**Hand-over after the visit: wafer tweezers**

The customer runs a research fab on 100 mm wafers. Operators carry single wafers by hand between cassette, prober, microscope and hotplate. They lose wafers to slips, scratched dies and cracked rims. They want hand tweezers that let go as soon as the hand relaxes.

**Given**
- Wafer to SEMI M1: 100 mm across, 0.525 mm thick, 10 g.
- Full cassettes, slots at 4.76 mm pitch. Wafers also lie flat on plates, with only the rounded rim to get under.
- The prober's access window is 15 mm wide; the storage tray takes 140 mm of length.

**Targets**
- Front face: nothing reaches further in than 7 mm from the rim, and at most 30 mm² is touched. The back may be touched.
- Holds the wafer level and on edge at a 10 N squeeze.
- A startled hand squeezes with 70 N. The wafer should then see no more than 5 N, wherever the fingers sit on the grip.
- Closes with 3 N or less at mid grip; opens at least 5 mm at rest.
- Gloves stay at least 35 mm from the rim.
- 25 g at most, because it is held all shift.
- 100,000 squeezes.
- Hotplate at 350 °C; deionised water, isopropanol and ultrasonic washing. Non-magnetic, no oil, nothing that flakes.

**Business**
- 3,000 a year, at a works cost of €20 or less.
- We make precision hand tools: grinding, turning, presswork, wire erosion, milling, laser cutting, welding, heat treatment and polishing in house. Outside suppliers do mouldings, ceramics, metal injection parts, springs and coatings.

**Design reasoning**

## What the wafer asks of the hand

The wafer weighs 0.1 N. Held 6 mm in from the rim, its centre overhangs the support by 44 mm.

- **Level:** the weight pries the wafer up against the roots of the upper contacts. With contacts 3.1 mm long, the pinch must be 0.098 × 44 / 3.1 = 1.4 N.
- **On edge:** the weight twists the wafer in the jaws with 0.098 × 46 = 4.5 N·mm. With friction of 0.3 on both faces and contacts at a mean 3.4 mm from the middle, it asks 4.5 / (2 × 0.3 × 3.4) = 2.2 N.
- **Startled hand:** 70 N at the grip, of which at most 5 N may reach the wafer.

So the useful pinch lies between 2.2 and 5 N, and ordinary squeezing has to land there.

## How it opens and how it touches

| Choice | Options | Decision |
|---|---|---|
| Opening | Pivot with a spring; one strip bent into a U; two sprung arms joined at the heel | Two arms. A pivot rubs and sheds particles. A U needs both jaws on one 250 mm blank, so one bad jaw scraps the tool. |
| Front contact | Plain lip; separate fingers | Fingers. A 12 mm lip, 3.1 mm long, touches 37 mm². Four fingers 1.8 mm wide touch 22 mm². |
| Arm material | PEEK tips; titanium; 316L | 316L. PEEK does not stand 350 °C. Titanium would, but costs more to buy and to weld, against a €20 aim. |

The jaws are 12 mm wide, which leaves 1.5 mm a side in the prober window. The 125 mm length divides into 18 mm of closed heel, 20 mm of spring and ramp, 40 mm of grooved grip, 41 mm of neck and head to the rim, and 6 mm over the wafer.

A handle carried forward at full grip section would bring the tool to about 27 g. The neck therefore narrows to 3.4 mm and thins to about 1.5 mm, for 20 g in all.

The grooves end 41 mm from the rim, but alone they would let a finger slide on towards a 350 °C plate. Each arm therefore carries a glove stop just ahead of them, a steel button 6 mm across and 3 mm high. The rim lies 119.2 mm from the heel's end and the button's front 84 mm, which leaves 35.2 mm. Over a plate the lower button is not in the way, as the finger behind it hangs lower.

## A leaf soft enough for 3 N

Each arm leans out 2.2° from the heel. The arms part by 2 × 107 × tan 2.2° = 8.2 mm at the tips; the jaw steps take that to 7.0 mm. At 1.5° the gap would be 4.4 mm, too little.

The spring is the arm itself, thinned to 0.6 mm and about 8.3 mm wide at the waist. Each tip moves 3.3 mm to reach the wafer, and the leaf gives about 1.6 mm per newton at mid grip, so closing takes 2.1 N. Stiffness goes with thickness cubed: 0.8 mm would ask about 5 N.

At 10 N the lever passes on at most (10 − 2.1) × 39.8 / 105.5 = 3.0 N. The leaves keep some of that, and I estimate 2.6 N. The stress is highest at the set, where the leaf is 8.9 mm wide: (10 × 39.8 − 2.6 × 105.5) / (8.9 × 0.6² / 6) = about 230 MPa. Annealed 316L may yield there, so the sheet is quarter-hard, with a yield of 515 MPa.

The set is a bend of R10. It strains the leaf by 3%, well past yield, so the angle stays. The arms bear on each other there, which about halves the bending that reaches the welds.

## Paddle below, fingers above

The lower arm ends in a paddle, stepped 2 mm away from the other arm. The step stops the rim, so the jaws reach in 5.8 mm while the paddle lies against the wafer's back. A bevel of 8° under the front edge thins it to 0.08 mm, to slip under a rim that lies on a plate.

The fingers step 3 mm toward the paddle. That is more than the paddle steps away, so the arms stay apart with a wafer held, and further squeeze becomes pinch. The fingers toe in by 2.5°, my estimate of how far the squeezed arms bow, to lie flat at 10 N. The 1.6 mm slots run up the step, so each finger can be levelled alone.

## Catching the startled squeeze

A stop pin stands 0.25 mm proud between the grips, at the middle of the grooves. When the fingers first touch the wafer, the grips are still at least 0.6 mm apart at the pin, so it leaves the normal pinch alone. I estimate that, squeezed at mid grip, it meets the upper grip at 11 N and holds the pinch at 3 to 3.5 N from there.

Without it the grips would meet anyway, but later and wherever their flatness decides. A pin near the jaws would be a fulcrum: a squeeze behind it would lift the fingers.

## Making 3,000 a year

| Piece | Material | Process | What it asks of the shape |
|---|---|---|---|
| Upper arm | 316L, quarter-hard | Laser-cut, outer face and slots milled flat, then press-formed, trimmed and reamed for the glove stop | Flat inner face to lie on; gentle ramps; bend radius of one thickness |
| Lower arm | 316L, quarter-hard | The same without slots; pin hole reamed after forming, edge ground | Hole comes last, as coining the grooves would distort it |
| Stop pin | 316L | Turned in one chucking | Shoulder sets the height; tail with a lead-in |
| Glove stop, two | 316L | Turned in one chucking | Tail as thick as the pin's, for the same reamer; it ends short of the arm's inner face |

Laser cutting saves a blanking die, and both arms share one handle shape; both serve the cost aim. The 39 grooves on each grip are open vees 0.2 mm deep that wash clean, coined in the forming die. Arms, pin and glove stops are tumbled and the tool is passivated, with no coating to flake. Sheet, bar and packaging are bought.

## Putting it together

1. Deburr and degrease the arms.
2. Press the pin into the lower grip from the inside, and a glove stop into the lower arm from the outside, up to their shoulders.
3. Lay the upper arm on, located by the jaws.
4. Spot weld the heel at 3.5 and 10.5 mm from its end, and dress it flush.
5. Press the other glove stop into the upper arm from the outside, over a 4 mm anvil between the arms, which stand 4.8 mm apart there.
6. Level the fingers on a wafer-thick shim, and check that the pin closes at 10 to 13 N.
7. Passivate, wash, cap and bag.

## Check against the brief

| Target | Verdict |
|---|---|
| Reach 7 mm, contact 30 mm² | Met while the paddle lies against the wafer's back: 5.8 mm, 22 mm². Reach missed when the rim rides over the step |
| Length 140 mm, window 15 mm, mass 25 g | Met: 125 mm, 12 mm, 20 g |
| Closing 3 N at mid grip, opening 5 mm | Met: 2.1 N, 7.0 mm |
| Gloves 35 mm from the rim | Met while the rim stands at the paddle's step: a finger comes up against the glove stop 119.2 − 78 = 41 mm from the rim, which leaves 6 mm for a glove that bulges around it. Not assured when the rim rides over the step, which the rim stops asked for below must prevent |
| Full cassette | Missed with a relaxed hand: the jaws then stand 7.0 + 3.5 + 0.5 = 11.0 mm high, and the neighbours leave 2 × 4.76 − 0.525 = 9.0 mm. Nearly shut, to be tested: the upper head leaves only 0.6 to 0.7 mm to the next wafer |
| Wafer flat on a plate | To be tested |
| Hold level and on edge at 10 N | To be tested at mid grip: 2.6 N estimated, against 1.4 and 2.2 N. Missed at the rear grooves |
| 5 N at most on the wafer, anywhere on the grip | Missed: about 3.5 N at mid grip, but 6.8 N estimated at the front grooves with only 30 N |
| 100,000 squeezes | To be tested |
| 350 °C | To be tested: the steel stands it; the warmth at the glove is open |
| No oil, no flaking | Met: bare 316L, no coating or lubricant |
| Washing | To be tested: the steel stands it, but the lap at the heel can hold liquid |
| Non-magnetic | To be tested at the tight jaw bends, which are worked hardest |
| €20 | Not costed, which has to be done before release; 316L, laser blanks and the shared handle serve it |

Weak spots. The model still has the single stop pin and the jaws that stand too high, and lacks the rim stops on both heads. What I ask to change, here and in the table, must change before release; the rest stays open until it is worked out, tested or answered:
- One pin cannot cap the pinch for every thumb position. A 70 N squeeze far behind it may drop the pinch to about 0.6 N, too little to hold the wafer, and load the springs to an estimated 450 MPa. The stop must bear right under the thumb along the whole grip, and be tried there at 70 N.
- The front weld may see a local peak near 230 MPa, in steel that welding has softened. Its fatigue strength there must be worked out, and the life test must watch it.
- Pressed at the rear grooves, the jaws take more than twice the closing force of mid grip. Of 10 N there, at most (10 − 4.2) × 20 / 105.5 = 1.1 N reaches the wafer, too little to hold it level. The grip must begin further forward.
- In a full cassette the operator has to enter and leave with the jaws nearly shut. If the hand relaxes there, the jaws spring against the next wafers. The jaws must become low enough to clear both neighbours when relaxed, and still open 5 mm.
- The paddle must stay against the wafer's back. The step rounds over about 1.1 mm above the seat, and a rim fed in higher can ride over it. Both heads need rim stops that together bar the open jaws, yet clear the next wafers in a cassette and a plate under the wafer.
- Steps that are 0.1 mm off shift the pinch by about 0.2 N, hence the shim.
- Bare steel conducts, and gives no controlled discharge. The customer must be asked whether the dies need one.

design.py (build123d, millimetres) builds the pieces and their assembly, and ends with product, the parts list, where each made piece names the folder of its shop programs. Its other words: bodies: what moves as one, the first standing still; joins: how the copies of a body hold; joints: a tree, each at 0 in the pose drawn; stops: copies that meet at the end of a range; order: each copy with the way it comes from, and how far; show: about six seconds of the product at work; stands: false if it is held, hung or bolted down; flexes: a piece that bends as the hinge; carries: the load of its use; yearly: how many are made in a year; spec: the ratings, loads, sizes and flows of such a product; tolerances: datums, sizes and fits that matter, by piece.

FILE: design.py
"""Four-fingered tweezers for 100 mm wafers: two 316L arms, spot welded at the heel, a stop pin and two glove stops."""

from math import degrees, radians, tan

from build123d import *


# An arm lies along x from its heel, on its flat inner face z = 0, with the grooved face up.
LENGTH = 125
JAW_W = 12
HEEL_L = 18  # to the middle of the set, where the arms part
SPREAD = 2.2  # set of each arm, degrees
SET_R = 10  # tight enough to yield in the die; the arms bear on each other here, which relieves the welds
HEAD_X = 116  # the head has its full width from here
# Half of the outline, as corners (x, y, radius): heel, waist, grip, neck, flare, head
PLAN = [(0, 5.25, 4.8), (29, 4, 200), (62, 4.9, 200), (92, 1.7, 150), (109.5, 1.7, 16), (HEAD_X, JAW_W / 2, 0.5)]

SPRING_T, GRIP_T, NECK_T, JAW_T = 0.6, 2, 1.5, 0.5
SPRING_END, GRIP_FROM, GRIP_TO, NECK_X, TAPER_END = 28.5, 38, 64, 103, 115
# The outer face, as corners (x, thickness, radius): a ramp from spring to grip, a taper from grip to head
RAMP = [(SPRING_END, SPRING_T, 40), (GRIP_FROM, GRIP_T, 15)]
TAPER = [(GRIP_TO, GRIP_T, 50), (NECK_X, NECK_T, 50), (TAPER_END, JAW_T, 10)]
BEVEL_Z, BEVEL_ANGLE = 1.2, 30  # both edges of grip and neck lean in above this height
GROOVES, GROOVE_PITCH = 39, 1.04
GROOVE_W = 0.6
GROOVE_DEPTH = 0.2  # coined
THUMB_X = GRIP_FROM + GROOVE_PITCH * (GROOVES - 1) / 2

STEP_ANGLE, STEP_R = 85, JAW_T
FINGER_X, FINGER_H = 120.8, 3  # step toward the other arm
PADDLE_X, PADDLE_H = 119, 2  # step away from the other arm; the wafer's rim stops against it
TOE = 2.5  # the fingers toe in by as many degrees as the squeezed arms bow, and so lie flat on the wafer
FINGER_STEP, PADDLE_STEP = (FINGER_X, -FINGER_H, TOE), (PADDLE_X, PADDLE_H, 0)
FINGERS, FINGER_W, FINGER_L = 4, 1.8, 3.1
FINGER_PITCH = (JAW_W - FINGER_W) / (FINGERS - 1)
SLOT_W = FINGER_PITCH - FINGER_W
SLOT_ROOT = 0.8  # the slots run up the step to this far from the head's inner face
TIP_R, OUTER_TIP_R = 0.25, 0.8
EDGE_T, EDGE_ANGLE = 0.08, 8  # bevel under the paddle's front edge, which slips under a wafer's rim; tumbled round

# The stop pin stands between the grips, under the thumb: nearer the jaws it would lever the fingers off the wafer.
PIN_X, PIN_D, PIN_H, PIN_R = THUMB_X, 3, 0.25, 0.1  # its head sets the greatest pinch
HOLE_D, HOLE_MOUTH = 2, 2.6  # reamed H7 in the lower grip after coining, countersunk below the grooves
TAIL_D, TAIL_L, TAIL_LEAD = HOLE_D + 0.02, GRIP_T - GROOVE_DEPTH, 0.2  # pressed in to the shoulder

# A glove stop stands on each arm's outer face, between the last groove and 35 mm from the wafer's rim.
GLOVE_X, GLOVE_D, GLOVE_H, GLOVE_R = 81, 6, 3, 0.5
GLOVE_TAIL_L = 1.6  # ends short of the arm's inner face
NECK_SLOPE = (GRIP_T - NECK_T) / (NECK_X - GRIP_TO)
GLOVE_SEAT = Pos(GLOVE_X, 0, GRIP_T - NECK_SLOPE * (GLOVE_X - GRIP_TO)) * Rot(0, degrees(NECK_SLOPE), 0)  # square to the taper

# The jaws open 7 and take a SEMI M1 wafer, 100 x 0.525, whose overhang asks 1.4 N of pinch when it is level.
# At mid grip they close with 2.1 N and pinch with 2.6 N at 10 N. From 11.3 N the stop pin takes the further squeeze:
# up to 70 N the pinch stays between 3 and 3.5 N, the springs under 260 MPa and the welds' edge under 130 MPa.
WAFER_D = 100


def rounded(corners):
    """A face through corners (x, y, radius)."""
    with BuildSketch() as sketch:
        with BuildLine():
            FilletPolyline([corner[:2] for corner in corners], radius=[corner[2] for corner in corners], close=True)
        make_face()
    return sketch.face()


def outline(length=LENGTH, tip_r=0):
    half = [*PLAN, (length, JAW_W / 2, tip_r)]
    return rounded([(x, -y, radius) for x, y, radius in half] + half[::-1])


def finger_outline():
    with BuildSketch() as sketch:
        add(outline(tip_r=OUTER_TIP_R))
        with Locations((LENGTH, 0)), GridLocations(0, FINGER_PITCH, 1, FINGERS - 1):
            Rectangle(2 * FINGER_L, SLOT_W, mode=Mode.SUBTRACT)
        fillet(sketch.vertices().group_by(Axis.X)[-1].sort_by(Axis.Y)[1:-1], TIP_R)
    return sketch.face()


def jaw_z(step, x):
    """Height of the face that meets the wafer."""
    step_x, height, toe = step
    return height - (x - step_x - abs(height) / tan(radians(STEP_ANGLE))) * tan(radians(toe))


def side_view(step, overbend=1):
    """Heel, spring, grip, taper and the jaw's two bends."""
    step_x, height, _ = step
    rise, set_r = HEEL_L * tan(radians(SPREAD * overbend)), SET_R / overbend
    foot_x = step_x + abs(height) / tan(radians(STEP_ANGLE))
    shift = JAW_T * tan(radians(STEP_ANGLE / 2)) * (-1 if height > 0 else 1)
    r1, r2 = (STEP_R + JAW_T, STEP_R) if height > 0 else (STEP_R, STEP_R + JAW_T)
    inner = [(0, rise, 0), (HEEL_L, 0, set_r + SPRING_T), (step_x, 0, r1), (foot_x, height, r2), (LENGTH, jaw_z(step, LENGTH), 0)]
    outer = [(0, rise + SPRING_T, 0), (HEEL_L, SPRING_T, set_r), *RAMP, *TAPER, (step_x + shift, JAW_T, r2),
             (foot_x + shift, jaw_z(step, foot_x + shift) + JAW_T, r1), (LENGTH, jaw_z(step, LENGTH) + JAW_T, 0)]
    return rounded(inner + outer[::-1])


def grip_cuts():
    """The bevels of grip and neck, and the grooves."""
    bevel_foot = offset(outline(), BEVEL_Z * tan(radians(BEVEL_ANGLE)), kind=Kind.INTERSECTION)
    with BuildPart() as cuts:
        with Locations((SPRING_END, 0, 0)):
            Box(TAPER_END - SPRING_END, JAW_W, GRIP_T, align=(Align.MIN, Align.CENTER, Align.MIN))
        extrude(bevel_foot, GRIP_T, taper=BEVEL_ANGLE, mode=Mode.SUBTRACT)
        with BuildSketch(Plane.XZ):
            for i in range(GROOVES):
                x = GRIP_FROM + i * GROOVE_PITCH
                top = GRIP_T - (GRIP_T - NECK_T) * max(x - GRIP_TO, 0) / (NECK_X - GRIP_TO)
                with Locations((x, top)):
                    Polygon((0, -GROOVE_DEPTH), (GROOVE_W, GROOVE_DEPTH), (-GROOVE_W, GROOVE_DEPTH), align=None)
        extrude(amount=JAW_W / 2, both=True)
    return cuts.part


def arm(step, plan):
    """What both arms share: the handle and a stepped jaw."""
    with BuildPart() as part:
        extrude(Plane.XZ * side_view(step), JAW_W, both=True)
        extrude(plan, JAW_W, both=True, mode=Mode.INTERSECT)
        add(grip_cuts(), mode=Mode.SUBTRACT)
        with Locations(GLOVE_SEAT):
            Hole(HOLE_D / 2)
    return part.part


def make_upper_arm():
    with BuildPart() as part:
        add(arm(FINGER_STEP, finger_outline()))
        with BuildSketch(Plane.YZ.offset(FINGER_X)):
            with Locations((0, -SLOT_ROOT - FINGER_H)), GridLocations(FINGER_PITCH, 0, FINGERS - 1, 1):
                SlotOverall(2 * FINGER_H, SLOT_W, rotation=90)
        extrude(amount=LENGTH - FINGER_X, mode=Mode.SUBTRACT)
    return part.part


def make_lower_arm():
    with BuildPart() as part:
        add(arm(PADDLE_STEP, outline(tip_r=TIP_R)))  # grooved like the upper arm
        edge = Plane((LENGTH, 0, PADDLE_H + EDGE_T)).rotated((0, EDGE_ANGLE, 0))
        split(bisect_by=edge, keep=Keep.BOTTOM)
        with Locations((PIN_X, 0, GRIP_T)):
            CounterSinkHole(HOLE_D / 2, HOLE_MOUTH / 2, counter_sink_angle=90)
    return part.part


def press_pin(head_d, head_h, head_r, tail_l):
    """It stands on its shoulder at z = 0."""
    with BuildPart() as part:
        Cylinder(head_d / 2, head_h, align=(Align.CENTER, Align.CENTER, Align.MIN))
        fillet(part.edges().sort_by(Axis.Z)[-1], head_r)
        Cylinder(TAIL_D / 2, tail_l, align=(Align.CENTER, Align.CENTER, Align.MAX))
        chamfer(part.edges().sort_by(Axis.Z)[0], TAIL_LEAD)
    return part.part


def make_stop_pin():
    return press_pin(PIN_D, PIN_H, PIN_R, TAIL_L)


def make_glove_stop():
    return press_pin(GLOVE_D, GLOVE_H, GLOVE_R, GLOVE_TAIL_L)


SPRUNG = Pos(HEEL_L, 0, 0) * Rot(0, -SPREAD, 0) * Pos(-HEEL_L, 0, 0)
UPPER = Plane((0, 0, 0), x_dir=(0, 0, 1), z_dir=(0, -1, 0)).location * SPRUNG
LOWER = Plane((0, 0, 0), x_dir=(0, 0, 1), z_dir=(0, 1, 0)).location * SPRUNG
CLOSE = 2 * SPREAD - degrees((-jaw_z(FINGER_STEP, LENGTH) - PADDLE_H) / (LENGTH - HEEL_L))  # the empty jaws meet
PAD_X = LENGTH - FINGER_L / 2


def on(place, x, z):
    """Where a point of an arm's middle plane lies in the product."""
    return list((place * Pos(x, 0, z)).position)


if __name__ == "__main__":
    assembly = Compound(children=[
        LOWER * make_lower_arm(),  # Lower arm-1
        UPPER * make_upper_arm(),  # Upper arm-1
        LOWER * Pos(PIN_X, 0, 0) * Rot(180, 0, 0) * make_stop_pin(),  # Stop pin-1
        LOWER * GLOVE_SEAT * make_glove_stop(),  # Glove stop-1
        UPPER * GLOVE_SEAT * make_glove_stop(),  # Glove stop-2
    ])

STEEL = "stainless steel 316L"  # the arms' sheet is cold rolled to the temper below, which the grade's name leaves out
YIELD, MODULUS = 515, 193000  # MPa, of the arms' sheet
TEMPER = f"ASTM A666 quarter-hard, yield {YIELD} MPa"
product = {
    "name": "Four-fingered wafer tweezers",
    "yearly": 3000,
    "pieces": {
        "Lower arm": {"folder": "lower_arm", "material": STEEL, "temper": TEMPER, "finish": "stainless steel"},
        "Upper arm": {"folder": "upper_arm", "material": STEEL, "temper": TEMPER, "finish": "stainless steel"},
        "Stop pin": {"folder": "stop_pin", "material": STEEL, "finish": "stainless steel"},
        "Glove stop": {"folder": "glove_stop", "material": STEEL, "finish": "stainless steel"},
    },
    "tolerances": {  # the press fit alone keeps the pin and the glove stops in
        "Stop pin": {"features": [{"at": [TAIL_D / 2, 0, -TAIL_L / 2], "size": "js7", "ra": 0.8}]},
        "Glove stop": {"features": [{"at": [TAIL_D / 2, 0, -GLOVE_TAIL_L / 2], "size": "js7", "ra": 0.8}]},
    },
    "bodies": {"paddle": ["Lower arm-1", "Stop pin-1", "Glove stop-1"], "fingers": ["Upper arm-1", "Glove stop-2"]},
    "joins": [
        ["Upper arm-1", "Lower arm-1", "weld"],  # two spot welds, 3.5 and 10.5 from the heel's end, dressed flush
        ["Stop pin-1", "Lower arm-1", "press"],
        ["Glove stop-1", "Lower arm-1", "press"],
        ["Glove stop-2", "Upper arm-1", "press"],
    ],
    # Both arms bend, each by half of this angle, and the welded heel stays shut
    "joints": [{"name": "squeeze", "type": "hinge", "on": "paddle", "moves": "fingers", "at": [0, 0, HEEL_L], "axis": [-1, 0, 0],
                "range": [0, CLOSE], "flexes": "Upper arm-1"}],
    # The fingers meet the paddle; squeezed further, the arms bow until the upper grip meets the stop pin
    "stops": [{"joint": "squeeze", "at": CLOSE, "between": ["Upper arm-1", "Lower arm-1"]}],
    "order": [
        {"put": ["Lower arm-1"]},
        {"put": ["Stop pin-1"], "from": [0, -1, 0], "travel": 10},
        {"put": ["Glove stop-1"], "from": [0, 1, 0], "travel": 10},
        # After welding, the fingers are levelled on a wafer-thick shim, so that the stop pin closes at 10 to 13 N
        {"put": ["Upper arm-1"], "from": [0, -1, 0], "travel": 20},
        {"put": ["Glove stop-2"], "from": [0, -1, 0], "travel": 10},  # over an anvil between the arms
    ],
    "show": [{"move": {"squeeze": CLOSE}, "seconds": 1.5}, {"move": {"squeeze": 0}, "seconds": 1.5}] * 2,
    "carries": [{"on": ["Lower arm-1"], "newtons": 0.1, "way": [0, 1, 0]}],  # the wafer's weight; it overhangs by 44 and also pries the fingers
    "stands": False,
    "spec": {
        "size": [JAW_W, None, LENGTH],
        "grams": 20,
        "wafer": WAFER_D,
        "mates": [
            ["Lower arm-1", "paddle seat for a 100 mm wafer", on(LOWER, PAD_X, PADDLE_H), [0, -1, 0]],
            ["Upper arm-1", "finger pads for a 100 mm wafer", on(UPPER, PAD_X, jaw_z(FINGER_STEP, PAD_X)), [0, 1, 0]],
        ],
        "wetted": ["Lower arm-1", "Upper arm-1", "Stop pin-1", "Glove stop-1", "Glove stop-2"],
        "meets": ["deionised water", "isopropanol"],
        "range_c": [15, 350],
        # The working squeeze. It acts on closed jaws only: open arms give way at 2.1 N
        "loads": [{"joint": "squeeze", "newtons": 10, "at": on(UPPER, THUMB_X, GRIP_T), "way": [0, 1, 0]}],
    },
}
